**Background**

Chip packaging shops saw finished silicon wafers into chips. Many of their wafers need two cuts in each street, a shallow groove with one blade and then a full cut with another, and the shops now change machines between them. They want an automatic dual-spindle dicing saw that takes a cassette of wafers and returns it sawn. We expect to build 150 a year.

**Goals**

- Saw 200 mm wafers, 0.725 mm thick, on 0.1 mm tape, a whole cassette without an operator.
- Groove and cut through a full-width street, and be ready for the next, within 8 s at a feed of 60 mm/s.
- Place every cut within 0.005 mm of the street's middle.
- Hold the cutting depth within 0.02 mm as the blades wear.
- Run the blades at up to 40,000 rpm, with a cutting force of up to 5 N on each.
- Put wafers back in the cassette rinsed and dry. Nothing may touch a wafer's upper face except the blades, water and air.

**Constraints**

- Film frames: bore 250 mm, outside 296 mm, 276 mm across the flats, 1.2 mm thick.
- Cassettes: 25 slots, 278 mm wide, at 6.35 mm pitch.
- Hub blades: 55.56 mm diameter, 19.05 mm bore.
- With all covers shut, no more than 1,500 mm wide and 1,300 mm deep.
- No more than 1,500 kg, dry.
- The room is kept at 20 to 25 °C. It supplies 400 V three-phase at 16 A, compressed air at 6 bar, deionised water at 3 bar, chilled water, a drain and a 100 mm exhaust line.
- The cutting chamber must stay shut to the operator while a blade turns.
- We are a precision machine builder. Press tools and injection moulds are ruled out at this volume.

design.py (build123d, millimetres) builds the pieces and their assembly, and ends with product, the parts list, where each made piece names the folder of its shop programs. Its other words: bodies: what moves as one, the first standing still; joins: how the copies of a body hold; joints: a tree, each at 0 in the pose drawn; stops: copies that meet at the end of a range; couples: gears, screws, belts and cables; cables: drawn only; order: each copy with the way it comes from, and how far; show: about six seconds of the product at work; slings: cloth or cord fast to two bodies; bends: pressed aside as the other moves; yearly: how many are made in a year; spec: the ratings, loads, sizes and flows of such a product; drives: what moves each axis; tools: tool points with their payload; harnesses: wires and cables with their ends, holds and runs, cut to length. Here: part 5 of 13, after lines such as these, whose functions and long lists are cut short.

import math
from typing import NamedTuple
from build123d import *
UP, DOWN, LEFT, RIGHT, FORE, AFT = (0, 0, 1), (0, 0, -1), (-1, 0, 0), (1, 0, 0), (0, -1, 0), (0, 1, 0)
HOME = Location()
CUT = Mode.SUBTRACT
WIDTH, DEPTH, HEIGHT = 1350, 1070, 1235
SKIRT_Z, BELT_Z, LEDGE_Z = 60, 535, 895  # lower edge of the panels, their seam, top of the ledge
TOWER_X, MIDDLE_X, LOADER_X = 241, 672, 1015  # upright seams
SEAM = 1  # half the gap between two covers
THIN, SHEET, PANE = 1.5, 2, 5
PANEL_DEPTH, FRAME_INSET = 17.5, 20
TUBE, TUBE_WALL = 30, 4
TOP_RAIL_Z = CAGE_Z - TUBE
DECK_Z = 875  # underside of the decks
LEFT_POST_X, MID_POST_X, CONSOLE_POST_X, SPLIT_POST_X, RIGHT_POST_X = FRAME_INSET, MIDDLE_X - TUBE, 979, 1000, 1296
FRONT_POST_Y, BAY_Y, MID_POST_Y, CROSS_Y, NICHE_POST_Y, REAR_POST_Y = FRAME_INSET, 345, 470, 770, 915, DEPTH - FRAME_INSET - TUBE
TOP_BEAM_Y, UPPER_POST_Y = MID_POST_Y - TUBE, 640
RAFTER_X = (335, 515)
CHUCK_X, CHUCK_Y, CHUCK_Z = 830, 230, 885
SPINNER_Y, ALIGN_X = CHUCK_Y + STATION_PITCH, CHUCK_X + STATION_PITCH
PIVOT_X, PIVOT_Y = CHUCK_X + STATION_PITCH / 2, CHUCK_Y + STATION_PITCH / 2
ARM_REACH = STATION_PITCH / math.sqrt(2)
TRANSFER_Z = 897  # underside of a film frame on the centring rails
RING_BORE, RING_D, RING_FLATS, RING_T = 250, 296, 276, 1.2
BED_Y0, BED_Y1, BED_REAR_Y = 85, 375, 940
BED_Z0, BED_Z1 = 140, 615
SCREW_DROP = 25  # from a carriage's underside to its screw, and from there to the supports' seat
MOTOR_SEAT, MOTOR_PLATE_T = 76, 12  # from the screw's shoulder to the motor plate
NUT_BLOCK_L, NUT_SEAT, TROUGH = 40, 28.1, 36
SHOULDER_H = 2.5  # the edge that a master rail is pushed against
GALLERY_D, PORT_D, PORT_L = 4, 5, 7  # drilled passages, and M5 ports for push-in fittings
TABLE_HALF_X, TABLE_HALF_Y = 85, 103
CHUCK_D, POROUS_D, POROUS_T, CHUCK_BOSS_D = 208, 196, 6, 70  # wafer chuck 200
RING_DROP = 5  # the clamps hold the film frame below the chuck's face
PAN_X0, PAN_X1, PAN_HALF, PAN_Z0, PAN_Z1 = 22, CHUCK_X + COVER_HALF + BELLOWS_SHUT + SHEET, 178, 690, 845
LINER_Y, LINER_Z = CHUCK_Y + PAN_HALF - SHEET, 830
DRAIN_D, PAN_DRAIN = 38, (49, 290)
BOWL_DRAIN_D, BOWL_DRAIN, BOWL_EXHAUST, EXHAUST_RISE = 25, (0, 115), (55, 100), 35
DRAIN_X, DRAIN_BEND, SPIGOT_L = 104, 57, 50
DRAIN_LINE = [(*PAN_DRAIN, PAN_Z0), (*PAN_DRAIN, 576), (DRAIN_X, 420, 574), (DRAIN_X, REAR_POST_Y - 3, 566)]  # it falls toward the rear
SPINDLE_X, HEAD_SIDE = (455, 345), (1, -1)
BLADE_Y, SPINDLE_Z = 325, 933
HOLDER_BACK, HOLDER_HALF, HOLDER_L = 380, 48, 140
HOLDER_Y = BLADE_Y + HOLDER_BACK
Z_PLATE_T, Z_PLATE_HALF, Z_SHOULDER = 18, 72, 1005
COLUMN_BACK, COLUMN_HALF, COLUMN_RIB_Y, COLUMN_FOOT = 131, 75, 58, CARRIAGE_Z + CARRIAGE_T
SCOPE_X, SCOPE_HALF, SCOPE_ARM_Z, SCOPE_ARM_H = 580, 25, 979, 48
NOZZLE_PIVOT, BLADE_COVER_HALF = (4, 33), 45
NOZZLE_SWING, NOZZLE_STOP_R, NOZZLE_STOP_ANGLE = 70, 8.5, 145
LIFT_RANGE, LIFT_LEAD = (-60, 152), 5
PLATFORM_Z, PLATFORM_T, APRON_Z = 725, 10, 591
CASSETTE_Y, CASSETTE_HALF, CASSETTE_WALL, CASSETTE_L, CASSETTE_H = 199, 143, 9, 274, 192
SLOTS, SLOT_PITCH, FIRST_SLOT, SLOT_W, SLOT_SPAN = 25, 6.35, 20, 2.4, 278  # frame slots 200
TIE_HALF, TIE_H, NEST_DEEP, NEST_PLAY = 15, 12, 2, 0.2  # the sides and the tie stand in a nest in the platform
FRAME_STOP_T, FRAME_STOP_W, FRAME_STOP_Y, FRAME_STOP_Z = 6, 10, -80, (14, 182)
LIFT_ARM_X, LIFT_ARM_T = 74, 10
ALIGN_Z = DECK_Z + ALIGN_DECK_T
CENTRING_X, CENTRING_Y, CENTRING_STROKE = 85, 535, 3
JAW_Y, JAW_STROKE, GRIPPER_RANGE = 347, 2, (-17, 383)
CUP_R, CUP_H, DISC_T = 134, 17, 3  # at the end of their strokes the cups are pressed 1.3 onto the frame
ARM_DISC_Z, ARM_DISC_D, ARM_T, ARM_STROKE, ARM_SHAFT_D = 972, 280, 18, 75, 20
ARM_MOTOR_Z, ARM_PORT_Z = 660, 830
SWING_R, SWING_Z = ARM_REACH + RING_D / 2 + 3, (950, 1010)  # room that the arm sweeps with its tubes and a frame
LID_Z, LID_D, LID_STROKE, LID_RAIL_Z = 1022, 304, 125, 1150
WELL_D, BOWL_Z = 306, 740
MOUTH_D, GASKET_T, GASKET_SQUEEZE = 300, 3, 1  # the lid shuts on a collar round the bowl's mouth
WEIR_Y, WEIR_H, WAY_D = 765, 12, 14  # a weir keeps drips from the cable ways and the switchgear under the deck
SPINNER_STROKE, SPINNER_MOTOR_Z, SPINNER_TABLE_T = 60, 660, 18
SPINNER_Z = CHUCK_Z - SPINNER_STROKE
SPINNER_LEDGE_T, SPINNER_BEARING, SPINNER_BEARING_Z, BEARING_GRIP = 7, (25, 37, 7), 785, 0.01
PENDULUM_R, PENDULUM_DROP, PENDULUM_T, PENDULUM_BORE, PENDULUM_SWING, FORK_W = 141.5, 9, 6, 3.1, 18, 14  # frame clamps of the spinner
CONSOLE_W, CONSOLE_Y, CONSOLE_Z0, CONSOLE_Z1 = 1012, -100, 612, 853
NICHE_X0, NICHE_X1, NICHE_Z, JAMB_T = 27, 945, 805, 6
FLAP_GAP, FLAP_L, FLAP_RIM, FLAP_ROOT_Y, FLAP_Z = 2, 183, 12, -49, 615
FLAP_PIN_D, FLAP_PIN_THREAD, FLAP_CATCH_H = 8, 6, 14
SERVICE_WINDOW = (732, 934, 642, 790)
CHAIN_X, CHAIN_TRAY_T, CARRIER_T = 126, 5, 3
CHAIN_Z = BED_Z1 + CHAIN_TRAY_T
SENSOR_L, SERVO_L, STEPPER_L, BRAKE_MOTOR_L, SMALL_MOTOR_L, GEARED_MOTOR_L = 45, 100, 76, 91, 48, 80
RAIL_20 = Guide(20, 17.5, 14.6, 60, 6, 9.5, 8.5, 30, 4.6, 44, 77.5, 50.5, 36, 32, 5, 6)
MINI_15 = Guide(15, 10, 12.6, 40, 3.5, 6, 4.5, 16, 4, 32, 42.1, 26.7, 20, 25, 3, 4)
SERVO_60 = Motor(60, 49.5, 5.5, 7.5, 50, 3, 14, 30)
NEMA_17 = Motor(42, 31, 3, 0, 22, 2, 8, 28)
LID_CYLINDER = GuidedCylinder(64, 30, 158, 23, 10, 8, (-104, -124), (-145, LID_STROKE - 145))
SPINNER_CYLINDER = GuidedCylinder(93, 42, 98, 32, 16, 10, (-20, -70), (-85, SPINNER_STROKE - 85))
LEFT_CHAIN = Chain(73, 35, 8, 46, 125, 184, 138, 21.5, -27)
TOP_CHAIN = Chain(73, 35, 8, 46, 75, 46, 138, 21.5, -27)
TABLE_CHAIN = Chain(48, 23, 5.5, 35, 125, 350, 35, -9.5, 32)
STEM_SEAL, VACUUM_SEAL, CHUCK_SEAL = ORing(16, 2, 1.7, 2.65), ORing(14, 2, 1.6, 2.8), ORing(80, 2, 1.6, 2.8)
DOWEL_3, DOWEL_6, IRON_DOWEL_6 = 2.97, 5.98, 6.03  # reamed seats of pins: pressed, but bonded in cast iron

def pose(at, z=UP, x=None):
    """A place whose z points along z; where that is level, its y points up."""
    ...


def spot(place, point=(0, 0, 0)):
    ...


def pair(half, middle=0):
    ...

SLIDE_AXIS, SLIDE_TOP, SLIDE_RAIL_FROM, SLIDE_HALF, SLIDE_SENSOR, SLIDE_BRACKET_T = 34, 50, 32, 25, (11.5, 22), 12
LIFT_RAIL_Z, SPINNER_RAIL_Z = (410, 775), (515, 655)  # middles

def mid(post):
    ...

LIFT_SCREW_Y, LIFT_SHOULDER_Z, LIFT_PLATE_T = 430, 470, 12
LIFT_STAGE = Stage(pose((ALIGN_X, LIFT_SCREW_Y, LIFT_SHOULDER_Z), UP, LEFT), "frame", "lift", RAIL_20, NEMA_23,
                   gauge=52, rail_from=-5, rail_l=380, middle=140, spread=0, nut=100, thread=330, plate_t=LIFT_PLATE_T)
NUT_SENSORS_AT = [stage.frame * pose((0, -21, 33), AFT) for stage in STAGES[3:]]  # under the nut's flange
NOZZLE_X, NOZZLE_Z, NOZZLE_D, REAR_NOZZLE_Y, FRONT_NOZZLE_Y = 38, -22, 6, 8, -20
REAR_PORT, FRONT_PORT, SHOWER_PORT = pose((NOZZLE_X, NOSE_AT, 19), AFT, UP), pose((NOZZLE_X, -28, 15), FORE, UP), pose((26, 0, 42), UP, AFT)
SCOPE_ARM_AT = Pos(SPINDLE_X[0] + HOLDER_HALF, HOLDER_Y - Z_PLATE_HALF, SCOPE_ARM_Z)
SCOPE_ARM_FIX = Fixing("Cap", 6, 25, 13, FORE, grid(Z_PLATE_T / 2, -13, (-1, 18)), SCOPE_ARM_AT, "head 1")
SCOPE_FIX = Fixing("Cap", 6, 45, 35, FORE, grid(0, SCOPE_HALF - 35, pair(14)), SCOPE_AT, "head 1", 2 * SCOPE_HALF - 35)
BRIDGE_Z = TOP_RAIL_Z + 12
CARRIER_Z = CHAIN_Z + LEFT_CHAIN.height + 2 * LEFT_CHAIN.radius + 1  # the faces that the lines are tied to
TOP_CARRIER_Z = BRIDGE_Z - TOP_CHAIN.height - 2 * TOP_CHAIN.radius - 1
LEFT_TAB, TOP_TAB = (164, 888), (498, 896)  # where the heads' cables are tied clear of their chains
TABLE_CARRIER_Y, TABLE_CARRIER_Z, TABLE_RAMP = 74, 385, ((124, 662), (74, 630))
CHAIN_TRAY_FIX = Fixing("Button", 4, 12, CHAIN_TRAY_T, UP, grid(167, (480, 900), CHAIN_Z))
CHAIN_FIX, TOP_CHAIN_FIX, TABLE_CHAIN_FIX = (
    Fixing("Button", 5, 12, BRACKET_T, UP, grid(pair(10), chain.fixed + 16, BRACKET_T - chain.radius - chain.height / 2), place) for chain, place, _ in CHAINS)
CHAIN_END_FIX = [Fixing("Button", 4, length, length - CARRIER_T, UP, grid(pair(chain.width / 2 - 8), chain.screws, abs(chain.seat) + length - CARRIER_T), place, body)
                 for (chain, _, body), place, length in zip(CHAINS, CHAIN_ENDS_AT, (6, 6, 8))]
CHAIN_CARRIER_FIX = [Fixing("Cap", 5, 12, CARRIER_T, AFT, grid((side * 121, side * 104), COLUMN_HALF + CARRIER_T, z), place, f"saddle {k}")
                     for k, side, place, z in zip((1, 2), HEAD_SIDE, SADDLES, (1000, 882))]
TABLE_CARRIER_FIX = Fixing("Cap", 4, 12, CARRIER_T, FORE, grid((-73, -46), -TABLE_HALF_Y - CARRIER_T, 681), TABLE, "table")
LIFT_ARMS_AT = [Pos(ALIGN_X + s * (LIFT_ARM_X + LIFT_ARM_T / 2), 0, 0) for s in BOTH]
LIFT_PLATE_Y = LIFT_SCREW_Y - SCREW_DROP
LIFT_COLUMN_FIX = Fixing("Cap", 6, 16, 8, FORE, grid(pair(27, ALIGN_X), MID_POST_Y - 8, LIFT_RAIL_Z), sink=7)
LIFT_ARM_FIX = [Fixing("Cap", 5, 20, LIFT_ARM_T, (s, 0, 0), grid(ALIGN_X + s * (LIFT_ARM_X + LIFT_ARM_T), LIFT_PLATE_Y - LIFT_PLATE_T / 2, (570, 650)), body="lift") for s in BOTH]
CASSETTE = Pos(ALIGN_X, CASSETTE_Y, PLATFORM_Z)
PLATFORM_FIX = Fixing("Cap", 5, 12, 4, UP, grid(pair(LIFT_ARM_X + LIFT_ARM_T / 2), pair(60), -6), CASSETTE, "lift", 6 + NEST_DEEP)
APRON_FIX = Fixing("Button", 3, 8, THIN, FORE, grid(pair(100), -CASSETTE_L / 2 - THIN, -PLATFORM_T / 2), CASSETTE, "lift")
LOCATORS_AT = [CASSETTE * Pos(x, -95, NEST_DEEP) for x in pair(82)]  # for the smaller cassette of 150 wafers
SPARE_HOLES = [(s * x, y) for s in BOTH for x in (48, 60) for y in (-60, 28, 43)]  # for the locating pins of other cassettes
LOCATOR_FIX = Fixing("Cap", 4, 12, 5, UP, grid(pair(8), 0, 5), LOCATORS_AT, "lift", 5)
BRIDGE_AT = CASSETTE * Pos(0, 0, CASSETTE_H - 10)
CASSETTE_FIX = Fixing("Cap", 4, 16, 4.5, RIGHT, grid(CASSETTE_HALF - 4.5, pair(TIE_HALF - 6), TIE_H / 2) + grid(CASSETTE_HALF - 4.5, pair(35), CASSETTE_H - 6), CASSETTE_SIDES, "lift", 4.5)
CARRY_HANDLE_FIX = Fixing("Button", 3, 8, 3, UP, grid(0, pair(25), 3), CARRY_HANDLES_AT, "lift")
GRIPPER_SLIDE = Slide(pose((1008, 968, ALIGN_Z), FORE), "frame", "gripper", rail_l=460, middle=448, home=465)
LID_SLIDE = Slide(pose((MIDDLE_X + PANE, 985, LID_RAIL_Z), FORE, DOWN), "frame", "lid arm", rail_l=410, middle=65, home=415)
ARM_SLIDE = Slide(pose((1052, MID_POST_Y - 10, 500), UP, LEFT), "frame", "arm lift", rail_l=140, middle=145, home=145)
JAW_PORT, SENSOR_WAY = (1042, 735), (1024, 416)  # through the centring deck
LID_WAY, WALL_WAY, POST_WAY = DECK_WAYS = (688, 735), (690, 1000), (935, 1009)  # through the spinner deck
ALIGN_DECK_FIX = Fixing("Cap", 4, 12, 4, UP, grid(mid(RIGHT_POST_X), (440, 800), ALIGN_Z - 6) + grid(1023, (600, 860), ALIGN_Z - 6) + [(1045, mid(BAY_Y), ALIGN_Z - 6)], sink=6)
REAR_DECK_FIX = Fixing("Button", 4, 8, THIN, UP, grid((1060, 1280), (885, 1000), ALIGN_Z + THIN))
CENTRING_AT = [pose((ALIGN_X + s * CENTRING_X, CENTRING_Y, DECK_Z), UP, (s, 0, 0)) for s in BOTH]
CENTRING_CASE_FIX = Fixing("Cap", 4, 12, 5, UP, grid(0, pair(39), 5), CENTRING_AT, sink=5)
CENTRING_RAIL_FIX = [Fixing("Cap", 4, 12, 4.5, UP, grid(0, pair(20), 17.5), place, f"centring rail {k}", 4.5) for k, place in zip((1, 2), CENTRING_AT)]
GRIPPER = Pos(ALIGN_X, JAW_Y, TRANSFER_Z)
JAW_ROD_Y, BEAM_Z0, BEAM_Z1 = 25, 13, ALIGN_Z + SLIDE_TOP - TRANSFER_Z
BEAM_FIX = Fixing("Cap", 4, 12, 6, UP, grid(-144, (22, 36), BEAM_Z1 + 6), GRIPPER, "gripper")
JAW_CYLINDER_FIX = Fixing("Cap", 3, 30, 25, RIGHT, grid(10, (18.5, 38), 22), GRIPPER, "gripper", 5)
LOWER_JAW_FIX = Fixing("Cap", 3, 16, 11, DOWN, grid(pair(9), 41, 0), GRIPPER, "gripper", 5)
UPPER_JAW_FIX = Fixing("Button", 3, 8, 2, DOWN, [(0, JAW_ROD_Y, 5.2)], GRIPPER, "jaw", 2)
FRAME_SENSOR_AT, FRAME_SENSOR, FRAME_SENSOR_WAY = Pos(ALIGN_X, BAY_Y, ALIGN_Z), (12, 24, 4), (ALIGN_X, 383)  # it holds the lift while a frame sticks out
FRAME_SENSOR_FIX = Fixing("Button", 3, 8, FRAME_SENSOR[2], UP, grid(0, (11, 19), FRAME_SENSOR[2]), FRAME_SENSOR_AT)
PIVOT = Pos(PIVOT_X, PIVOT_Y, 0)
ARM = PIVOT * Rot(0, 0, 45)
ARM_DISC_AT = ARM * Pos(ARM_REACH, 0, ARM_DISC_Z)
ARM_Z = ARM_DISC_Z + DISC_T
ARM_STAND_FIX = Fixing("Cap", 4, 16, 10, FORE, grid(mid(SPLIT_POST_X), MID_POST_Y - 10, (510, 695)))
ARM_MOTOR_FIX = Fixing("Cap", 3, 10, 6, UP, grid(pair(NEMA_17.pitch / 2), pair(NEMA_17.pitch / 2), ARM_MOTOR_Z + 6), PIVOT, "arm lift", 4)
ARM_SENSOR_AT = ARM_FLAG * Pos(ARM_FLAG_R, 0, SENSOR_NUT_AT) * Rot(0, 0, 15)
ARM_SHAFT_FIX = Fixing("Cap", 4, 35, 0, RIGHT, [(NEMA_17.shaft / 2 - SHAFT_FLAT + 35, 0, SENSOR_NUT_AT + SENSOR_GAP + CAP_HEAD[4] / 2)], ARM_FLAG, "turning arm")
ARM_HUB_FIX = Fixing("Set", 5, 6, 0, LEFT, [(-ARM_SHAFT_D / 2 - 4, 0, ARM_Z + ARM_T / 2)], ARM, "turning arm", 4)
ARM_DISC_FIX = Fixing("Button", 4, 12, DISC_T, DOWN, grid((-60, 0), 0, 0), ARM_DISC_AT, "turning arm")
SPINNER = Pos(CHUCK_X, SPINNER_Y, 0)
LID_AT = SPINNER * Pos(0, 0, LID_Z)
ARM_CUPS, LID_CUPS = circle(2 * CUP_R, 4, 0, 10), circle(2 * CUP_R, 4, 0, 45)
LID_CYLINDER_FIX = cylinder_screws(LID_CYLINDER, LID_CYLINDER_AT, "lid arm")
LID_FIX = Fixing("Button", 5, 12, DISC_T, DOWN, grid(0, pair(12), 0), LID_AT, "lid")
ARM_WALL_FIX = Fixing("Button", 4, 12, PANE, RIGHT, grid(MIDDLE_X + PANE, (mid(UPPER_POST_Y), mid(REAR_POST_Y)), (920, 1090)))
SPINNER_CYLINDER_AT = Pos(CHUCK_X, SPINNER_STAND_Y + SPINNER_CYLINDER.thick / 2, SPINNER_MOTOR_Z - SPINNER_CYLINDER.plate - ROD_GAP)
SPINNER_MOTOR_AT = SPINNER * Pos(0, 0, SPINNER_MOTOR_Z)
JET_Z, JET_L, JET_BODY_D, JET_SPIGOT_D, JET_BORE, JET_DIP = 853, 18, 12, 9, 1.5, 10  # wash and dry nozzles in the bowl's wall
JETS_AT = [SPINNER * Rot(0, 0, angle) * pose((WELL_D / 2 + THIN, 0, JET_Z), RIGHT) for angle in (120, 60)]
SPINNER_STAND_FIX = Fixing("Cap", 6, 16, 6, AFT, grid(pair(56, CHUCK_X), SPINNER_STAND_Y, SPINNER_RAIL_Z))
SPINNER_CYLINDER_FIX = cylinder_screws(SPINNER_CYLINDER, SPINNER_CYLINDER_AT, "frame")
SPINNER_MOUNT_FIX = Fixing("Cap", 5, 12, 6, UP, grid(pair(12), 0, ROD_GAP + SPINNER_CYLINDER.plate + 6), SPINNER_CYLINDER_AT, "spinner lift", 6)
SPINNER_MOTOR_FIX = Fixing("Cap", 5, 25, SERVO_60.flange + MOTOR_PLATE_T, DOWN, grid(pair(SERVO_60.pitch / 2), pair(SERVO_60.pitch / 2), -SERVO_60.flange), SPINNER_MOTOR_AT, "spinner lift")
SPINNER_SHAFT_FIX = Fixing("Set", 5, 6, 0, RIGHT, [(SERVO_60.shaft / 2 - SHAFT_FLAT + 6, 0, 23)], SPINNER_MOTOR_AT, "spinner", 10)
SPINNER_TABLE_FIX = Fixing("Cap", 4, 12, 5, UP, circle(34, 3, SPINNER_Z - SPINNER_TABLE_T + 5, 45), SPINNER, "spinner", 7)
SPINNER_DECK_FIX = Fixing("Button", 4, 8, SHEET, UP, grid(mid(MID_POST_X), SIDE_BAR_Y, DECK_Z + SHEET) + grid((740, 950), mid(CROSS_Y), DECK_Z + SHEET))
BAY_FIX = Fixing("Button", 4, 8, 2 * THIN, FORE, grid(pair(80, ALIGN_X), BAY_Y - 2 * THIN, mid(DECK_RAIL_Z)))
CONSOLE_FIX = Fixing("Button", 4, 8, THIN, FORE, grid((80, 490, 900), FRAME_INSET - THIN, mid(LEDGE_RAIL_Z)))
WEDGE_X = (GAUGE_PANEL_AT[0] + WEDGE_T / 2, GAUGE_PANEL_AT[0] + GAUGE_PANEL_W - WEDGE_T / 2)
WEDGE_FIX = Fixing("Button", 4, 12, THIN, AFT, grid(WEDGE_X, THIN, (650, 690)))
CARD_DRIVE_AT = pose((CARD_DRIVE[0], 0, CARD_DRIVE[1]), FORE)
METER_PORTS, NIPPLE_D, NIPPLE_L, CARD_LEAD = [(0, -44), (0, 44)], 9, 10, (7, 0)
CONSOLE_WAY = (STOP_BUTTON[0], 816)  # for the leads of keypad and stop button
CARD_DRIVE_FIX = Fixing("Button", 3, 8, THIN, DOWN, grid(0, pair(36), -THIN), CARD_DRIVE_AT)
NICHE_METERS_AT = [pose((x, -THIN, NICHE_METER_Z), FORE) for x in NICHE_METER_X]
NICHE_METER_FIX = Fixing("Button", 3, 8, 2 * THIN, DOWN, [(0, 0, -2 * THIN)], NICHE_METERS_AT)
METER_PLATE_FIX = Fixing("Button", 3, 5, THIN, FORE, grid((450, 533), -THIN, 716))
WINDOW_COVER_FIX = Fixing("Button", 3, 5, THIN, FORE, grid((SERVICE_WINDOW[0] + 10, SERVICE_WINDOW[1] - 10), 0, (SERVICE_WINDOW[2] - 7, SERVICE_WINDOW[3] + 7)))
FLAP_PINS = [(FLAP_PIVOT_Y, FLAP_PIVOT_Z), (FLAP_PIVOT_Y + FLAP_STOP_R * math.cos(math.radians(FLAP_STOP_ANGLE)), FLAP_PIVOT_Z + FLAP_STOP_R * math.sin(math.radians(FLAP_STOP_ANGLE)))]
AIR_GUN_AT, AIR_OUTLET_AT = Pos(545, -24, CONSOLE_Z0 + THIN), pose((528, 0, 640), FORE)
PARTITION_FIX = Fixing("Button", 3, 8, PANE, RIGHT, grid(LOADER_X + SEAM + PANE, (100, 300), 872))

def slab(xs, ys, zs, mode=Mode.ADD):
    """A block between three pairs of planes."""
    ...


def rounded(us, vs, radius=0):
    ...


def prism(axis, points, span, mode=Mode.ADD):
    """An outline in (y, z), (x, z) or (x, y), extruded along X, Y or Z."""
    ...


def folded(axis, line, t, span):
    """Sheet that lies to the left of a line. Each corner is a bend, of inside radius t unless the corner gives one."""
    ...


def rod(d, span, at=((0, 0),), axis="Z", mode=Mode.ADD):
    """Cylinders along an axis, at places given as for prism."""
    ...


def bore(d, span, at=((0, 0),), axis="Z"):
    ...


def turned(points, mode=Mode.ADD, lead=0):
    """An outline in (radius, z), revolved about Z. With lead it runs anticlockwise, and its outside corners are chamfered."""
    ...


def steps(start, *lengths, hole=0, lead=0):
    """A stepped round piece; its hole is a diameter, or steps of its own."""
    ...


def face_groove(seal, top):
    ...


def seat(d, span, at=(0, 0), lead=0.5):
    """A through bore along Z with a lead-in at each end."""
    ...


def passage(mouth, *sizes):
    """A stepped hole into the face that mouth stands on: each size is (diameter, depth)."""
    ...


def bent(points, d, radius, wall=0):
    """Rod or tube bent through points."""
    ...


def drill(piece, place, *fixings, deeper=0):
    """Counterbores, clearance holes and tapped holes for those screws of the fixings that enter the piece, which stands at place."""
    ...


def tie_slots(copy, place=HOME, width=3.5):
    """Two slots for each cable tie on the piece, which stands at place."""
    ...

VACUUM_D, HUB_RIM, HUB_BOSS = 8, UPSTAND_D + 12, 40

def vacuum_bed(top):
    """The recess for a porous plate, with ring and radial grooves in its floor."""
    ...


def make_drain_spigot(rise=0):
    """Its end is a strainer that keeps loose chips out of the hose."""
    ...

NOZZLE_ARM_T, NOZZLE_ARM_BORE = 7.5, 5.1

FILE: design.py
def make_nozzle_arm():
    outer = BLADE_COVER_HALF + NOZZLE_ARM_T
    with BuildPart() as arm:
        prism("X", [(-28, 2), (-14, 2), (-14, 24, 3.5), (13, 24, 8), (13, 44, 8), (-28, 44, 8)], (BLADE_COVER_HALF, outer))
        slab((31, outer), (-28, -14), (2, 20))
        bore(NOZZLE_ARM_BORE, (BLADE_COVER_HALF, outer), [NOZZLE_PIVOT], "X")
        with BuildSketch(Plane.YZ.offset(BLADE_COVER_HALF)):  # for the stop pin
            with BuildLine(mode=Mode.PRIVATE) as arc:
                CenterArc(NOZZLE_PIVOT, NOZZLE_STOP_R, NOZZLE_STOP_ANGLE - 2, NOZZLE_SWING + 1.3)
            SlotArc(arc.edge(), 3.2)
        extrude(amount=NOZZLE_ARM_T, mode=CUT)
        passage(pose((NOZZLE_X, FRONT_NOZZLE_Y, 2), DOWN), (NOZZLE_D + 0.1, 8), (3, 14.5))
        passage(FRONT_PORT, (PORT_D, 6), (2.5, 8))
        bore(3.1, (-28, -19), [(47, 14)], "Y")
    return arm.part


NOZZLE_WALL, NOZZLE_BEND, NOZZLE_L, NOZZLE_FLAT, SPRAY_D, SPRAY_AT = 1.5, 12, 62, 5, 0.8, (22, 30, 38, 46)
FRONT_NOZZLE_TOE = 11  # degrees toward the blade
REAR_NOZZLE_AT, FRONT_NOZZLE_AT = Pos(NOZZLE_X, REAR_NOZZLE_Y, NOZZLE_Z), Pos(NOZZLE_X, FRONT_NOZZLE_Y, NOZZLE_Z) * Rot(0, 0, -FRONT_NOZZLE_TOE)
REAR_NOZZLE_H, FRONT_NOZZLE_H = 36, 32


def nozzle(height, side):
    """A tube that runs beside the blade, with its end pressed shut and a row of holes toward it."""
    tip, wide = NOZZLE_FLAT - NOZZLE_L, math.pi * (NOZZLE_D - NOZZLE_WALL) / 2 + NOZZLE_WALL
    round_to = tip + 1.2 * NOZZLE_D
    with BuildPart() as tube:
        bent([(0, 0, height), (0, 0, 0), (round_to, 0, 0)], NOZZLE_D, NOZZLE_BEND, NOZZLE_WALL)
        for wall, mode in ((0, Mode.ADD), (NOZZLE_WALL - 0.02, CUT)):
            with BuildSketch(Plane.YZ.offset(round_to)):
                Circle(NOZZLE_D / 2 - wall)
            with BuildSketch(Plane.YZ.offset(tip)):
                SlotOverall(wide - 2 * wall, 2 * (NOZZLE_WALL - wall))
            loft(mode=mode)
        with BuildSketch(Plane.YZ.offset(tip)):
            SlotOverall(wide, 2 * NOZZLE_WALL)
        extrude(amount=-NOZZLE_FLAT)
        bore(SPRAY_D, (0, side * NOZZLE_D), [(-x, 0) for x in SPRAY_AT], "Y")
    return tube.part


def make_rear_nozzle():
    return nozzle(REAR_NOZZLE_H, -1)


def make_front_nozzle():
    return nozzle(FRONT_NOZZLE_H, 1)


HANDLE_LINE, HANDLE_D, HANDLE_BEND = [(47, -19, 14), (47, -36, 14), (47, -36, -16), (47, -52, -16), (47, -52, -2)], 3, 5


def make_nozzle_handle():
    with BuildPart() as handle:
        bent(HANDLE_LINE, HANDLE_D, HANDLE_BEND)
    return handle.part


def make_microscope_arm():
    x, front = SCOPE_X - SPINDLE_X[0] - HOLDER_HALF, BLADE_Y + SCOPE_HALF - HOLDER_Y + Z_PLATE_HALF
    with BuildPart() as arm:
        foot = [(40, -5, 8.5), (34, 0), (0, 0), (0, -SCOPE_ARM_FIX.grip), (19, -SCOPE_ARM_FIX.grip, 8.5), (26, -20)]
        prism("Z", [*foot, (x - 15, -20, 8.5), (x - 15, front), (x + 15, front), (x + 15, -5, 8)], pair(SCOPE_ARM_H / 2))
        drill(arm, SCOPE_ARM_AT, SCOPE_ARM_FIX, SCOPE_FIX)
    return arm.part


def make_chain_tray():
    """Its rear end folds down as a hanger for the drain pipe."""
    hanger_y, pipe_z = BED_REAR_Y + 20, DRAIN_LINE[-1][2] + 0.5
    with BuildPart() as plate:
        folded("Y", [(CHAIN_X - 48, CHAIN_Z + 25), (CHAIN_X - 48, BED_Z1), (172, BED_Z1)], CHAIN_TRAY_T, (450, 930))
        slab((CHAIN_X - 36, DRAIN_X + 28), (930, BED_REAR_Y), (BED_Z1, CHAIN_Z))
        folded("X", [(BED_REAR_Y, BED_Z1), (hanger_y, BED_Z1), (hanger_y, pipe_z - 26)], CHAIN_TRAY_T, pair(28, DRAIN_X))
        bore(DRAIN_D + 2, pair(5, hanger_y), [(DRAIN_X, pipe_z)], "Y")
        drill(plate, HOME, CHAIN_TRAY_FIX, CHAIN_FIX)
    return plate.part


def cable_tab(x, y, root, underside):
    """A tongue that leaves a carrier backward, as far as a cable tie."""
    prism("Z", [(x - 9, root), (x + 9, root), (x + 9, y + 13, 4), (x - 9, y + 13, 4)], (underside, underside + CARRIER_T))


def make_chain_carrier():
    back, top, column = HOLDER_Y + COLUMN_HALF, CARRIER_Z + CARRIER_T, SPINDLE_X[1] - COLUMN_BACK
    with BuildPart() as carrier:
        folded("X", [(back + 70, top), (back, top), (back, 868)], CARRIER_T, (column, column + 36))
        slab((CHAIN_X - LEFT_CHAIN.width / 2, column), (back + 12, back + 70), (CARRIER_Z, top))
        cable_tab(*LEFT_TAB, back + 60, CARRIER_Z)
        tie_slots("Chain carrier-1")
        drill(carrier, HOME, CHAIN_CARRIER_FIX[1], CHAIN_END_FIX[0])
    return carrier.part


def make_top_carrier():
    back, column = HOLDER_Y + COLUMN_HALF, SPINDLE_X[0] + COLUMN_BACK
    with BuildPart() as carrier:
        folded("X", [(back + 55, TOP_CARRIER_Z), (back, TOP_CARRIER_Z), (back, 986)], CARRIER_T, (column - 36, column + 22))
        slab((SPINDLE_X[0] - TOP_CHAIN.width / 2, column - 36), (back + 12, back + 55), (TOP_CARRIER_Z - CARRIER_T, TOP_CARRIER_Z))
        cable_tab(*TOP_TAB, back + 55, TOP_CARRIER_Z - CARRIER_T)
        tie_slots("Top carrier-1")
        drill(carrier, HOME, CHAIN_CARRIER_FIX[0], CHAIN_END_FIX[1])
    return carrier.part


def make_chain_bridge():
    """Welded between the rafters."""
    with BuildPart() as plate:
        prism("Z", rounded((RAFTER_X[0] + TUBE, RAFTER_X[1]), (670, 800), 3), (BRIDGE_Z, BRIDGE_Z + CHAIN_TRAY_T))
        drill(plate, HOME, TOP_CHAIN_FIX)
    return plate.part


def make_table_carrier():
    """It reaches from the X table under the pan and down the front of the bed."""
    left, right = CHUCK_X - 142, CHUCK_X - TABLE_CHAIN.moving - 1
    with BuildPart() as carrier:
        line = [(TABLE_RAMP[0][0], PAN_Z0 - 1), *TABLE_RAMP, (TABLE_CARRIER_Y, TABLE_CARRIER_Z), (FRAME_INSET + 4, TABLE_CARRIER_Z)]
        folded("X", line, CARRIER_T, (left, right))
        high, low = (Vector(0, *corner) for corner in TABLE_RAMP)
        with Locations(pose(high, tuple((high - low).normalized()), RIGHT)):  # the lines leave beside the table
            slab((left, CHUCK_X - TABLE_HALF_X + 4), pair(50), (-12, 50), CUT)
        tie_slots("Table carrier-1")
        drill(carrier, HOME, TABLE_CARRIER_FIX, CHAIN_END_FIX[2])
    return carrier.part


# ---------------------------------------------------------------- cassette lift, handling and spinner


def make_lift_column():
    stage = LIFT_STAGE
    span, face = (-MOTOR_SEAT, stage.rail_from + stage.rail_l + 5), SCREW_DROP - RAIL_20.top
    with BuildPart() as column:
        slab(pair(stage.gauge + 18), (LIFT_SCREW_Y - MID_POST_Y, face + SHOULDER_H), span)
        slab((-stage.gauge - RAIL_20.width / 2, WIDTH), (face, 0), span, CUT)  # rail seats
        slab(pair(TROUGH), (-SCREW_DROP, 0), span, CUT)
        passage(stage.frame.inverse() * NUT_SENSORS_AT[0], (8, SENSOR_L))
        drill(column, stage.frame, stage.rail_screws, stage.support_screws, stage.plate_screws, LIFT_COLUMN_FIX)
    return column.part


def make_lift_plate():
    with BuildPart() as plate:
        slab(pair(LIFT_ARM_X), (0, LIFT_PLATE_T), pair(68))
        drill(plate, LIFT_STAGE.carriage, LIFT_STAGE.block_screws, LIFT_STAGE.nut_block_screws, *LIFT_ARM_FIX)
    return plate.part


LIFT_ARM_Z = (555, 670)


def make_lift_arm():
    low, high = LIFT_ARM_Z
    top = PLATFORM_Z - PLATFORM_T
    with BuildPart() as arm:
        prism("X", [(LIFT_PLATE_Y, low), (LIFT_PLATE_Y, high), (330, high, 8), (330, top), (90, top), (90, top - 30), (330, low)], pair(LIFT_ARM_T / 2))
        drill(arm, LIFT_ARMS_AT[1], LIFT_ARM_FIX[1], PLATFORM_FIX)
    return arm.part


def make_platform():
    top, land = (0, NEST_DEEP), CASSETTE_HALF - CASSETTE_WALL - NEST_PLAY
    with BuildPart() as platform:
        slab(pair(CASSETTE_HALF), pair(CASSETTE_L / 2), (-PLATFORM_T, 0))
        slab(pair(land), pair(CASSETTE_L / 2), top)
        slab(pair(land), pair(TIE_HALF + NEST_PLAY), top, CUT)
        slab(pair(3.5), (-CASSETTE_L, 0), top, CUT)
        for s, y in ((-1, -28), (1, -28), (1, 58)):  # for the ties of other makers' cassettes
            prism("Z", rounded(sorted((s * 62, s * CASSETTE_HALF)), pair(7, y), 3.5), top, CUT)
        bore(3, (-PLATFORM_T, NEST_DEEP), SPARE_HOLES)
        drill(platform, CASSETTE, PLATFORM_FIX, APRON_FIX, LOCATOR_FIX, deeper=4)
    return platform.part


def make_apron():
    front = -CASSETTE_L / 2 - THIN
    with BuildPart() as apron:
        folded("X", [(front, 0), (front, APRON_Z - PLATFORM_Z), (front + 15, APRON_Z - PLATFORM_Z)], THIN, pair(CASSETTE_HALF - 5))
        drill(apron, CASSETTE, APRON_FIX)
    return apron.part


LOCATOR_LEAD = 1.5


def make_locator():
    with BuildPart() as block:
        slab(pair(15), pair(7.5), (0, 10))
        chamfer(block.edges().group_by(Axis.Z)[-1], LOCATOR_LEAD)
        drill(block, LOCATORS_AT[0], LOCATOR_FIX)
    return block.part


def make_cassette_side():
    inner = CASSETTE_HALF - CASSETTE_WALL
    with BuildPart() as side:
        slab((inner, CASSETTE_HALF), pair(CASSETTE_L / 2), (0, CASSETTE_H))
        with Locations(*[(0, 0, FIRST_SLOT + k * SLOT_PITCH) for k in range(SLOTS)]):
            slab((inner, SLOT_SPAN / 2), pair(CASSETTE_L), (0, SLOT_W), CUT)
        drill(side, CASSETTE, CASSETTE_FIX)
    return side.part


def make_cassette_tie():
    with BuildPart() as bar:
        slab(pair(CASSETTE_HALF - CASSETTE_WALL), pair(TIE_HALF), (0, TIE_H))
        drill(bar, CASSETTE, CASSETTE_FIX)
    return bar.part


def make_frame_stop():
    """Bonded across the slots, it keeps the film frames from leaving at the front."""
    with BuildPart() as bar:
        slab(pair(FRAME_STOP_T / 2), pair(FRAME_STOP_W / 2), FRAME_STOP_Z)
    return bar.part


def make_cassette_bridge():
    with BuildPart() as bridge:
        slab(pair(CASSETTE_HALF - CASSETTE_WALL), pair(50), (0, 8))
        drill(bridge, BRIDGE_AT, CASSETTE_FIX, CARRY_HANDLE_FIX)
    return bridge.part


def make_bay_wall():
    left = LOADER_X + SEAM - THIN
    with BuildPart() as wall:
        folded("Z", [(RIGHT_POST_X + TUBE, BAY_Y), (left, BAY_Y), (left, 62)], THIN, (480, ALIGN_Z))
        for place in LIFT_ARMS_AT:
            prism("Y", rounded(pair(LIFT_ARM_T / 2 + 2, place.position.X), (400, LIFT_ARM_Z[1] + LIFT_RANGE[1] + 6), 4), pair(5, BAY_Y), CUT)
        tie_slots("Bay wall-1")
        drill(wall, HOME, BAY_FIX, PARTITION_FIX)
    return wall.part


def make_bay_fascia():
    with BuildPart() as fascia:
        slab((LOADER_X + 8, RIGHT_POST_X + TUBE), (BAY_Y - 2 * THIN, BAY_Y - THIN), (836, 890))
        drill(fascia, HOME, BAY_FIX)
    return fascia.part


ALIGN_DECK_X0 = 985
ARM_BUSH_D, ARM_BUSH_SEAT, ARM_HUB_D = 26, 25.98, 18


def make_centring_deck():
    with BuildPart() as deck:
        slab((ALIGN_DECK_X0, RIGHT_POST_X + TUBE - 1), (BAY_Y, REAR_POST_Y - 2), (DECK_Z, ALIGN_Z))
        for place in CENTRING_AT:
            prism("Z", rounded(pair(19, place.position.X), pair(31, CENTRING_Y), 3.5), (DECK_Z, ALIGN_Z), CUT)
        bore(ARM_BUSH_SEAT, (DECK_Z, ALIGN_Z), [(PIVOT_X, PIVOT_Y)])
        bore(PORT_D, (DECK_Z, ALIGN_Z), [JAW_PORT])
        bore(6.6, (DECK_Z, ALIGN_Z), [SENSOR_WAY])
        bore(20, (DECK_Z, ALIGN_Z), [FRAME_SENSOR_WAY])
        drill(deck, HOME, ALIGN_DECK_FIX, REAR_DECK_FIX, CENTRING_CASE_FIX, FRAME_SENSOR_FIX, GRIPPER_SLIDE.rail_screws, GRIPPER_SLIDE.foot_screws, deeper=5)
    return deck.part


def make_rear_deck():
    with BuildPart() as deck:
        slab((SPLIT_POST_X + TUBE + 4, RIGHT_POST_X + TUBE - 1), (868, DEPTH - PANE - 1), (ALIGN_Z, ALIGN_Z + THIN))
        drill(deck, HOME, REAR_DECK_FIX)
    return deck.part


RAIL_WINDOW_X, RAIL_WINDOW_Y = (7, 37), 150


def make_centring_rail():
    lip, floor = RING_FLATS / 2 + CENTRING_STROKE - CENTRING_X, TRANSFER_Z - DECK_Z
    with BuildPart() as rail:
        prism("Y", [(-41, 13), (lip + 3.5, 13), (lip + 3.5, floor + 6), (lip + 1.5, floor + 6), (lip, floor + 3), (lip, floor), (-41, floor)], pair(185))  # with its end strips in one
        for x in RAIL_WINDOW_X:
            for y in pair(RAIL_WINDOW_Y):
                prism("Z", rounded(pair(4, x), pair(10, y), 3.5), (13, floor), CUT)
        drill(rail, CENTRING_AT[0], CENTRING_RAIL_FIX[0])
    return rail.part


SLIDE_BUSH_SEAT, SLIDE_NUT_SEAT = 9.98, 16.1


def slide_bracket(half, height, hole, *fixings, sensor=False):
    with BuildPart() as bracket:
        prism("X", [(0, 0), (height, 0), (height, SLIDE_BRACKET_T), (7, SLIDE_BRACKET_T), (7, 28), (0, 28)], pair(half))
        seat(hole, (0, SLIDE_BRACKET_T), (0, SLIDE_AXIS))
        if sensor:
            bore(8, (0, SLIDE_BRACKET_T), [SLIDE_SENSOR])
        drill(bracket, GRIPPER_SLIDE.frame, GRIPPER_SLIDE.foot_screws, *fixings)
    return bracket.part


def make_slide_motor_bracket():
    return slide_bracket(NEMA_17.side / 2, SLIDE_AXIS + NEMA_17.side / 2, NEMA_17.pilot + 0.1, GRIPPER_SLIDE.motor_screws)


def make_slide_end_bracket():
    return slide_bracket(19, SLIDE_AXIS + 11, SLIDE_BUSH_SEAT, sensor=True)


def make_slide_carriage():
    slide = GRIPPER_SLIDE
    with BuildPart() as carriage:
        slab(pair(18), (MINI_15.top, SLIDE_TOP), pair(SLIDE_HALF))
        seat(SLIDE_NUT_SEAT, pair(SLIDE_HALF), (0, SLIDE_AXIS))
        drill(carriage, slide.block, slide.nut_screws, slide.block_screws, slide.load_screws)
    return carriage.part


def make_gripper_link():
    x, y, _ = (GRIPPER.inverse() * GRIPPER_SLIDE.block).position
    with BuildPart() as link:
        prism("Z", [(x - 18, y + 26), (x - 18, y - 26), (x + 20, y - 26, 6), (x + 20, 15), (x + 36, 15), (x + 36, y + 26)], (BEAM_Z1, BEAM_Z1 + 6))
        drill(link, GRIPPER, GRIPPER_SLIDE.load_screws, BEAM_FIX)
    return link.part


def make_gripper_beam():
    with BuildPart() as beam:
        prism("Y", [(-152, BEAM_Z0), (-15, BEAM_Z0), (-15, 30), (-55, 30), (-55, BEAM_Z1), (-152, BEAM_Z1)], (15, 43))
        drill(beam, GRIPPER, BEAM_FIX, JAW_CYLINDER_FIX)
    return beam.part


def make_lower_jaw():
    with BuildPart() as jaw:
        prism("X", [(0, -0.6), (0, -1.5), (9, -1.5), (14, -5), (45, -5), (45, 11), (36, 11), (36, -0.1), (2, -0.1)], pair(40))
        bore(7, (-5, 0), [(0, JAW_ROD_Y)])
        drill(jaw, GRIPPER, LOWER_JAW_FIX)
    return jaw.part


def make_upper_jaw():
    under = RING_T + JAW_STROKE
    with BuildPart() as jaw:
        prism("X", [(0, under + 0.5), (2, under), (34, under), (34, under + 4), (14, under + 4), (9, under + 1.5), (0, under + 1.5)], pair(40))
        drill(jaw, GRIPPER, UPPER_JAW_FIX)
    return jaw.part


def make_arm_stand():
    with BuildPart() as plate:
        slab((-24, 52), (-10, 0), (-2, ARM_SLIDE.span + 18))
        drill(plate, ARM_SLIDE.frame, ARM_STAND_FIX, ARM_SLIDE.rail_screws, ARM_SLIDE.foot_screws)
    return plate.part


def make_arm_motor_bracket():
    x, y, z = (PIVOT.inverse() * ARM_SLIDE.block * Pos(0, SLIDE_TOP, 0)).position
    with BuildPart() as bracket:
        prism("Z", [(-23, -23, 3), (23, -23, 3), (23, y - 10.5, 5.5), (x + 18, y - 10.5), (x + 18, y), (23, y, 5.5), (23, 47, 3), (-23, 47, 3)], (ARM_MOTOR_Z, ARM_MOTOR_Z + 10))
        slab(pair(18, x), (y - 10.5, y), (z - SLIDE_HALF, ARM_MOTOR_Z))
        seat(NEMA_17.pilot + 0.1, (ARM_MOTOR_Z, ARM_MOTOR_Z + 10))
        bore(8, (ARM_MOTOR_Z, ARM_MOTOR_Z + 10), [spot(PIVOT.inverse() * ARM_SENSOR_AT)])  # M8 x 1
        drill(bracket, PIVOT, ARM_MOTOR_FIX, ARM_SLIDE.load_screws)
    return bracket.part


def make_arm_shaft():
    with BuildPart() as shaft:
        steps(ARM_MOTOR_Z + 12, (ARM_SHAFT_D - 0.04, ARM_Z), (ARM_HUB_D - 0.04, ARM_Z + ARM_T), lead=0.5)
        bore(NEMA_17.shaft + 0.02, (ARM_MOTOR_Z, ARM_MOTOR_Z + NEMA_17.shaft_l))
        with Locations((0, 0, ARM_MOTOR_Z + NEMA_17.shaft_l + 1.2)):
            Cone(NEMA_17.shaft / 2, 0, 2.4, mode=CUT)
        passage(Pos(0, 0, ARM_Z + ARM_T), (PORT_D, PORT_L), (GALLERY_D, ARM_Z + ARM_T - ARM_PORT_Z + 3))  # vacuum for the cups
        slab(pair(10), (-ARM_SHAFT_D, 1.5 - ARM_SHAFT_D / 2), pair(6, ARM_PORT_Z), CUT)  # seat of the hose fitting
        passage(pose((0, -ARM_SHAFT_D / 2, ARM_PORT_Z), FORE), (PORT_D, PORT_L + 0.5), (3, ARM_SHAFT_D / 2))
        slab((-12, -8), pair(10), (ARM_Z + 2, ARM_Z + ARM_T), CUT)  # flat for the arm's set screw
        drill(shaft, ARM, ARM_SHAFT_FIX)
    return shaft.part

def make_turning_arm():
    with BuildPart() as arm:
        with BuildSketch(Plane.XY.offset(ARM_Z)):
            with Locations((ARM_REACH / 2, 0)):
                SlotCenterToCenter(ARM_REACH, 32)
            Circle(ARM_HUB_D / 2, mode=CUT)
        extrude(amount=ARM_T)
        drill(arm, ARM, ARM_HUB_FIX, ARM_DISC_FIX)
    return arm.part


def make_arm_disc():
    with BuildPart() as disc:
        rod(ARM_DISC_D, (0, DISC_T))
        bore(5, (0, DISC_T), ARM_CUPS)
        drill(disc, ARM_DISC_AT, ARM_DISC_FIX)
    return disc.part


def make_arm_wall():
    span = (MIDDLE_X, MIDDLE_X + PANE)
    with BuildPart() as wall:
        slab(span, (LINER_Y + 4, REAR_POST_Y + TUBE - 2), (DECK_Z + 4, TOP_RAIL_Z - 2))
        prism("X", rounded((0, UPPER_POST_Y - 8), SWING_Z, 5), span, CUT)
        tie_slots("Arm wall-1", width=4)
        drill(wall, HOME, ARM_WALL_FIX, LID_SLIDE.rail_screws, LID_SLIDE.foot_screws)
    return wall.part


def make_lid_arm():
    x, y, _ = (SPINNER.inverse() * LID_SLIDE.block * Pos(0, SLIDE_TOP, 0)).position
    pad = -LID_CYLINDER.thick / 2
    with BuildPart() as arm:
        prism("Z", [(x, y + 26), (x, y - 34, 10), (pad - 14, 40, 10), (pad - 14, -20), (pad, -20), (pad, 42, 10), (x + 10.5, y - 30, 10), (x + 10.5, y + 26)], pair(19, LID_RAIL_Z))
        drill(arm, SPINNER, LID_SLIDE.load_screws, LID_CYLINDER_FIX)
    return arm.part


def make_spinner_lid():
    with BuildPart() as lid:
        rod(LID_D, (0, DISC_T))
        bore(5, (0, DISC_T), LID_CUPS)
        tie_slots("Spinner lid-1", LID_AT)
        drill(lid, LID_AT, LID_FIX)
    return lid.part


def make_spinner_deck():
    left, notch, right = MID_POST_X + 6 - CHUCK_X, MIDDLE_X + 1 - CHUCK_X, ALIGN_DECK_X0 - 0.2 - CHUCK_X
    front, post, back = LINER_Y + 4 - SPINNER_Y, MID_POST_Y + TUBE + 1 - SPINNER_Y, REAR_POST_Y - 2 - SPINNER_Y
    with BuildPart() as deck:
        prism("Z", [(notch, front), (right, front), (right, back), (left, back), (left, post), (notch, post)], (DECK_Z, DECK_Z + SHEET))
        slab((left, notch), pair(TUBE / 2 + 1, mid(UPPER_POST_Y) - SPINNER_Y), (DECK_Z, DECK_Z + SHEET), CUT)
        bore(MOUTH_D, (DECK_Z, DECK_Z + SHEET))
        bore(WAY_D, (DECK_Z, DECK_Z + SHEET), [(x - CHUCK_X, y - SPINNER_Y) for x, y in DECK_WAYS])
        drill(deck, SPINNER, SPINNER_DECK_FIX)
    return deck.part


def make_bowl_collar():
    with BuildPart() as collar:
        steps(DECK_Z + SHEET, (MOUTH_D + 2 * THIN, LID_Z - LID_STROKE - GASKET_T + GASKET_SQUEEZE), hole=MOUTH_D)
    return collar.part


def make_lid_gasket():
    with BuildPart() as gasket:  # closed-cell EPDM
        steps(-GASKET_T, (LID_D, 0), hole=LID_D - 16)
    return gasket.part


def make_deck_weir():
    with BuildPart() as strip:
        slab((MIDDLE_X + 2 * PANE + 0.5, ALIGN_DECK_X0 - 0.2), (WEIR_Y, WEIR_Y + SHEET), (DECK_Z + SHEET, DECK_Z + SHEET + WEIR_H))
    return strip.part


def make_exhaust_spigot():
    return make_drain_spigot(EXHAUST_RISE)  # its mouth stands above the water in the bowl


def make_bowl_wall():
    with BuildPart() as wall:
        steps(BOWL_Z + SHEET, (WELL_D + 2 * THIN, DECK_Z), hole=WELL_D)
        for place in JETS_AT:
            passage(SPINNER.inverse() * place, (JET_SPIGOT_D + 0.2, 2 * THIN))
    return wall.part


JET_MOUTH = Pos(0, 0, -THIN) * Rot(180 - JET_DIP, 0, 0)


def make_spinner_nozzle():
    """Its jet dips toward the middle of the wafer."""
    with BuildPart() as nozzle:
        steps(-THIN, (JET_SPIGOT_D, 0), (JET_BODY_D, JET_L), lead=0.5)
        passage(Pos(0, 0, JET_L), (PORT_D, PORT_L), (GALLERY_D, JET_L - 2))
        with Locations(JET_MOUTH):
            bore(JET_BORE, (-5, 1))
    return nozzle.part


STANDPIPE_D = 54


def make_bowl_floor():
    with BuildPart() as floor:
        steps(BOWL_Z, (WELL_D + 2 * THIN, BOWL_Z + SHEET), hole=STANDPIPE_D - 4)
        bore(BOWL_DRAIN_D - 2 * THIN, (BOWL_Z, BOWL_Z + SHEET), [BOWL_DRAIN])
        bore(BOWL_DRAIN_D + 0.2, (BOWL_Z, BOWL_Z + SHEET), [BOWL_EXHAUST])
    return floor.part


def make_standpipe():
    with BuildPart() as pipe:
        steps(BOWL_Z + SHEET, (STANDPIPE_D, SPINNER_Z - SPINNER_TABLE_T - 5), hole=STANDPIPE_D - 4)
    return pipe.part


def make_spinner_stand():
    """A thick plate between two bars, so that the spinner's first mode lies above its top speed."""
    back, (low, high) = -SPINNER_CYLINDER.thick / 2, [z - SPINNER_CYLINDER_AT.position.Z for z in SPINNER_RAIL_Z]
    with BuildPart() as plate:
        prism("Y", rounded(pair(66), (low - 13, high + 13), 4), (back - SPINNER_STAND_FIX.grip, back))
        slab(pair(66), (back - 20, back), (low + TUBE / 2 + 2, high - TUBE / 2 - 2))
        drill(plate, SPINNER_CYLINDER_AT, SPINNER_STAND_FIX, SPINNER_CYLINDER_FIX)
    return plate.part


def make_spinner_mount():
    with BuildPart() as plate:
        prism("Z", rounded(pair(36), (-72, 34), 4), (0, MOTOR_PLATE_T))
        seat(SERVO_60.pilot + 0.1, (0, MOTOR_PLATE_T))
        drill(plate, SPINNER_MOTOR_AT, SPINNER_MOUNT_FIX, SPINNER_MOTOR_FIX, deeper=2)
    return plate.part


def make_spinner_shaft():
    top, (journal, _, width) = SPINNER_Z - SPINNER_TABLE_T, SPINNER_BEARING
    with BuildPart() as shaft:
        steps(SPINNER_MOTOR_Z + 6, (journal - 1, SPINNER_BEARING_Z - 1), (journal + BEARING_GRIP, SPINNER_BEARING_Z + width), (journal + 3, top - 10), (44, top),
              hole=[(SERVO_60.shaft + 0.02, SPINNER_MOTOR_Z + SERVO_60.shaft_l), (VACUUM_D, top)], lead=0.5)
        face_groove(VACUUM_SEAL, top)
        drill(shaft, SPINNER, SPINNER_SHAFT_FIX, SPINNER_TABLE_FIX)
    return shaft.part


def spinner_section():
    """The turned blank in (radius, z). All but four forks of its rim are milled away."""
    chuck, face, rim, under, web = CHUCK_D / 2, RING_FLATS / 2 + 0.5, PENDULUM_R + 4.5, -SPINNER_TABLE_T, -RING_DROP - SPINNER_LEDGE_T
    line = [(0, under), (chuck, under), (chuck, web), (face - 7, web), (face - 7, under), (rim, under), (rim, -1), (face + 1.5, -1), (face, -3.5), (face, -RING_DROP),
            (chuck, -RING_DROP), (chuck, -0.5), (chuck - 0.5, 0), (0, 0)]
    return [(r, SPINNER_Z + z) for r, z in line]


def make_spinner_table():
    """Its forks locate and drive the film frame by the flats, and carry the pendulums."""
    ledge, cutter = RING_FLATS / 2 - 3, 3.1
    with BuildPart() as table:
        turned(spinner_section())
        with BuildSketch(Plane.XY.offset(SPINNER_Z)) as plan:
            Circle(ledge)
            for angle in (0, 90):
                Rectangle(WELL_D, FORK_W, rotation=angle)
            fillet([corner for corner in plan.vertices() if max(abs(corner.X), abs(corner.Y)) < ledge], cutter)
            with PolarLocations(PENDULUM_R + 2, 4):
                RectangleRounded(20, PENDULUM_T + 0.5, cutter, mode=CUT)
        extrude(amount=-SPINNER_TABLE_T, mode=Mode.INTERSECT)
        for axis in "XY":
            bore(DOWEL_3, pair(FORK_W), [(r, SPINNER_Z - RING_DROP - PENDULUM_DROP) for r in pair(PENDULUM_R)], axis)
        bore(VACUUM_D, (SPINNER_Z - SPINNER_TABLE_T, SPINNER_Z))
        vacuum_bed(SPINNER_Z)
        drill(table, SPINNER, SPINNER_TABLE_FIX)
    return table.part


QUILL_D, QUILL_BORE, QUILL_FLANGE_D, QUILL_Z = 44, 33, 82, SPINNER_MOTOR_Z + MOTOR_PLATE_T


def make_spinner_quill():
    """Carries a bearing close under the table."""
    _, outside, width = SPINNER_BEARING
    top = SPINNER_BEARING_Z + width
    with BuildPart() as quill:
        steps(QUILL_Z - 6, (SERVO_60.pilot + 0.05, QUILL_Z), (QUILL_FLANGE_D, QUILL_Z + 6), (QUILL_D, top), hole=[(QUILL_BORE, SPINNER_BEARING_Z), (outside - BEARING_GRIP, top)], lead=0.5)
        passage(SPINNER.inverse() * SPINNER_SHAFT_FIX.places[0] * Pos(0, 0, SPINNER_SHAFT_FIX.sink), (6.6, SPINNER_SHAFT_FIX.sink))  # for the set screw's key
        drill(quill, SPINNER, SPINNER_MOTOR_FIX)
    return quill.part


def make_pendulum():
    """It hangs clear of the frame at rest; from 50 rpm its tail flies out and its hook bears on the frame, with 60 N at full speed."""
    with BuildPart() as pendulum:
        prism("Y", [(-4, -16, 2), (3, -16, 2), (3, -5), (5, 11.8, 1), (-1.8, 14, 1), (-2.5, 11.7), (1.8, 10.3, 1.3), (-4, 1, 3)], pair(PENDULUM_T / 2))
        bore(PENDULUM_BORE, pair(PENDULUM_T), axis="Y")
    return pendulum.part


# ---------------------------------------------------------------- console


def nipple_holes(meters):
    with Locations(*meters):
        bore(NIPPLE_D + 0.4, (-2 * THIN, 0), METER_PORTS)


def make_console_back():
    x0, x1, z0, z1 = SERVICE_WINDOW
    with BuildPart() as back:
        folded("X", [(FRAME_INSET - THIN, LEDGE_Z - 5), (FRAME_INSET - THIN, 830), (0, 830), (0, BELT_Z + 2), (FRAME_INSET, BELT_Z + 2)], THIN, (THIN, CONSOLE_W - THIN))
        prism("Y", rounded((WEDGE_X[0] + 7, WEDGE_X[1] - 7), (620, 752), 3), pair(3), CUT)
        prism("Y", rounded((x0, x1), (z0, z1), 2), pair(3), CUT)
        for xs in ((0, FRAME_INSET - 1), (CONSOLE_W - 3, CONSOLE_W)):
            slab(xs, (10, FRAME_INSET), (0, LEDGE_Z), CUT)
        bore(12.3, pair(3), [spot(AIR_OUTLET_AT)[::2]], "Y")
        bore(20, pair(3), [spot(CARD_DRIVE_AT, CARD_LEAD)[::2]], "Y")
        bore(14, pair(3), [CONSOLE_WAY], "Y")
        nipple_holes(NICHE_METERS_AT)
        drill(back, HOME, CONSOLE_FIX, WEDGE_FIX, CARD_DRIVE_FIX, NICHE_METER_FIX, METER_PLATE_FIX, WINDOW_COVER_FIX)
    return back.part


def make_console_shell():
    with BuildPart() as shell:
        folded("Z", [(0, PANEL_DEPTH), (0, CONSOLE_Y), (CONSOLE_W, CONSOLE_Y), (CONSOLE_W, PANEL_DEPTH)], THIN, (CONSOLE_Z0, CONSOLE_Z1))
        for x in (0, CONSOLE_W - THIN):
            slab((x, x + THIN), (0, PANEL_DEPTH), (BELT_Z + 2, CONSOLE_Z0))
            slab(pair(3 * THIN, x), (CONSOLE_Y, 0), (0, CONSOLE_Z0 + 3 * THIN), CUT)  # corner relief
        slab((NICHE_X0, NICHE_X1), pair(3, CONSOLE_Y), (0, NICHE_Z), CUT)
        root, under = CONSOLE_Z0 + 3 * THIN, (CONSOLE_Y + 4 * THIN, -THIN)
        slab((0, CONSOLE_W), (under[0] - THIN, 0), (0, root), CUT)
        folded("Y", [(0, root), (0, CONSOLE_Z0), (NICHE_X0 - JAMB_T - 0.5, CONSOLE_Z0)], THIN, under)
        folded("Y", [(NICHE_X1 + JAMB_T + 0.5, CONSOLE_Z0), (CONSOLE_W, CONSOLE_Z0), (CONSOLE_W, root)], THIN, under)
    return shell.part


JAMBS_AT = [Pos(x, 0, 0) for x in (NICHE_X0 - JAMB_T, NICHE_X1)]


def make_jamb():
    with BuildPart() as jamb:
        slab((0, JAMB_T), (CONSOLE_Y + THIN, 0), (CONSOLE_Z0, NICHE_Z))
        bore(FLAP_PIN_THREAD, (0, JAMB_T), FLAP_PINS, "X")
    return jamb.part


def make_niche_floor():
    with BuildPart() as floor:
        slab((NICHE_X0, NICHE_X1), (FLAP_ROOT_Y + 5, 0), (CONSOLE_Z0, CONSOLE_Z0 + THIN))
    return floor.part


def make_niche_roof():
    """A tongue is folded down from it as the strike of the flap's latch."""
    middle, strike = (NICHE_X0 + NICHE_X1) / 2, CONSOLE_Y + THIN + FLAP_CATCH_H
    with BuildPart() as roof:
        slab((NICHE_X0 - JAMB_T, NICHE_X1 + JAMB_T), (CONSOLE_Y + THIN, 0), (NICHE_Z, NICHE_Z + THIN))
        slab(pair(42, middle), (CONSOLE_Y, strike + 5), (NICHE_Z, NICHE_Z + THIN), CUT)
        folded("X", [(strike + 5, NICHE_Z + THIN), (strike, NICHE_Z + THIN), (strike, NICHE_Z - 21)], THIN, pair(40, middle))
    return roof.part
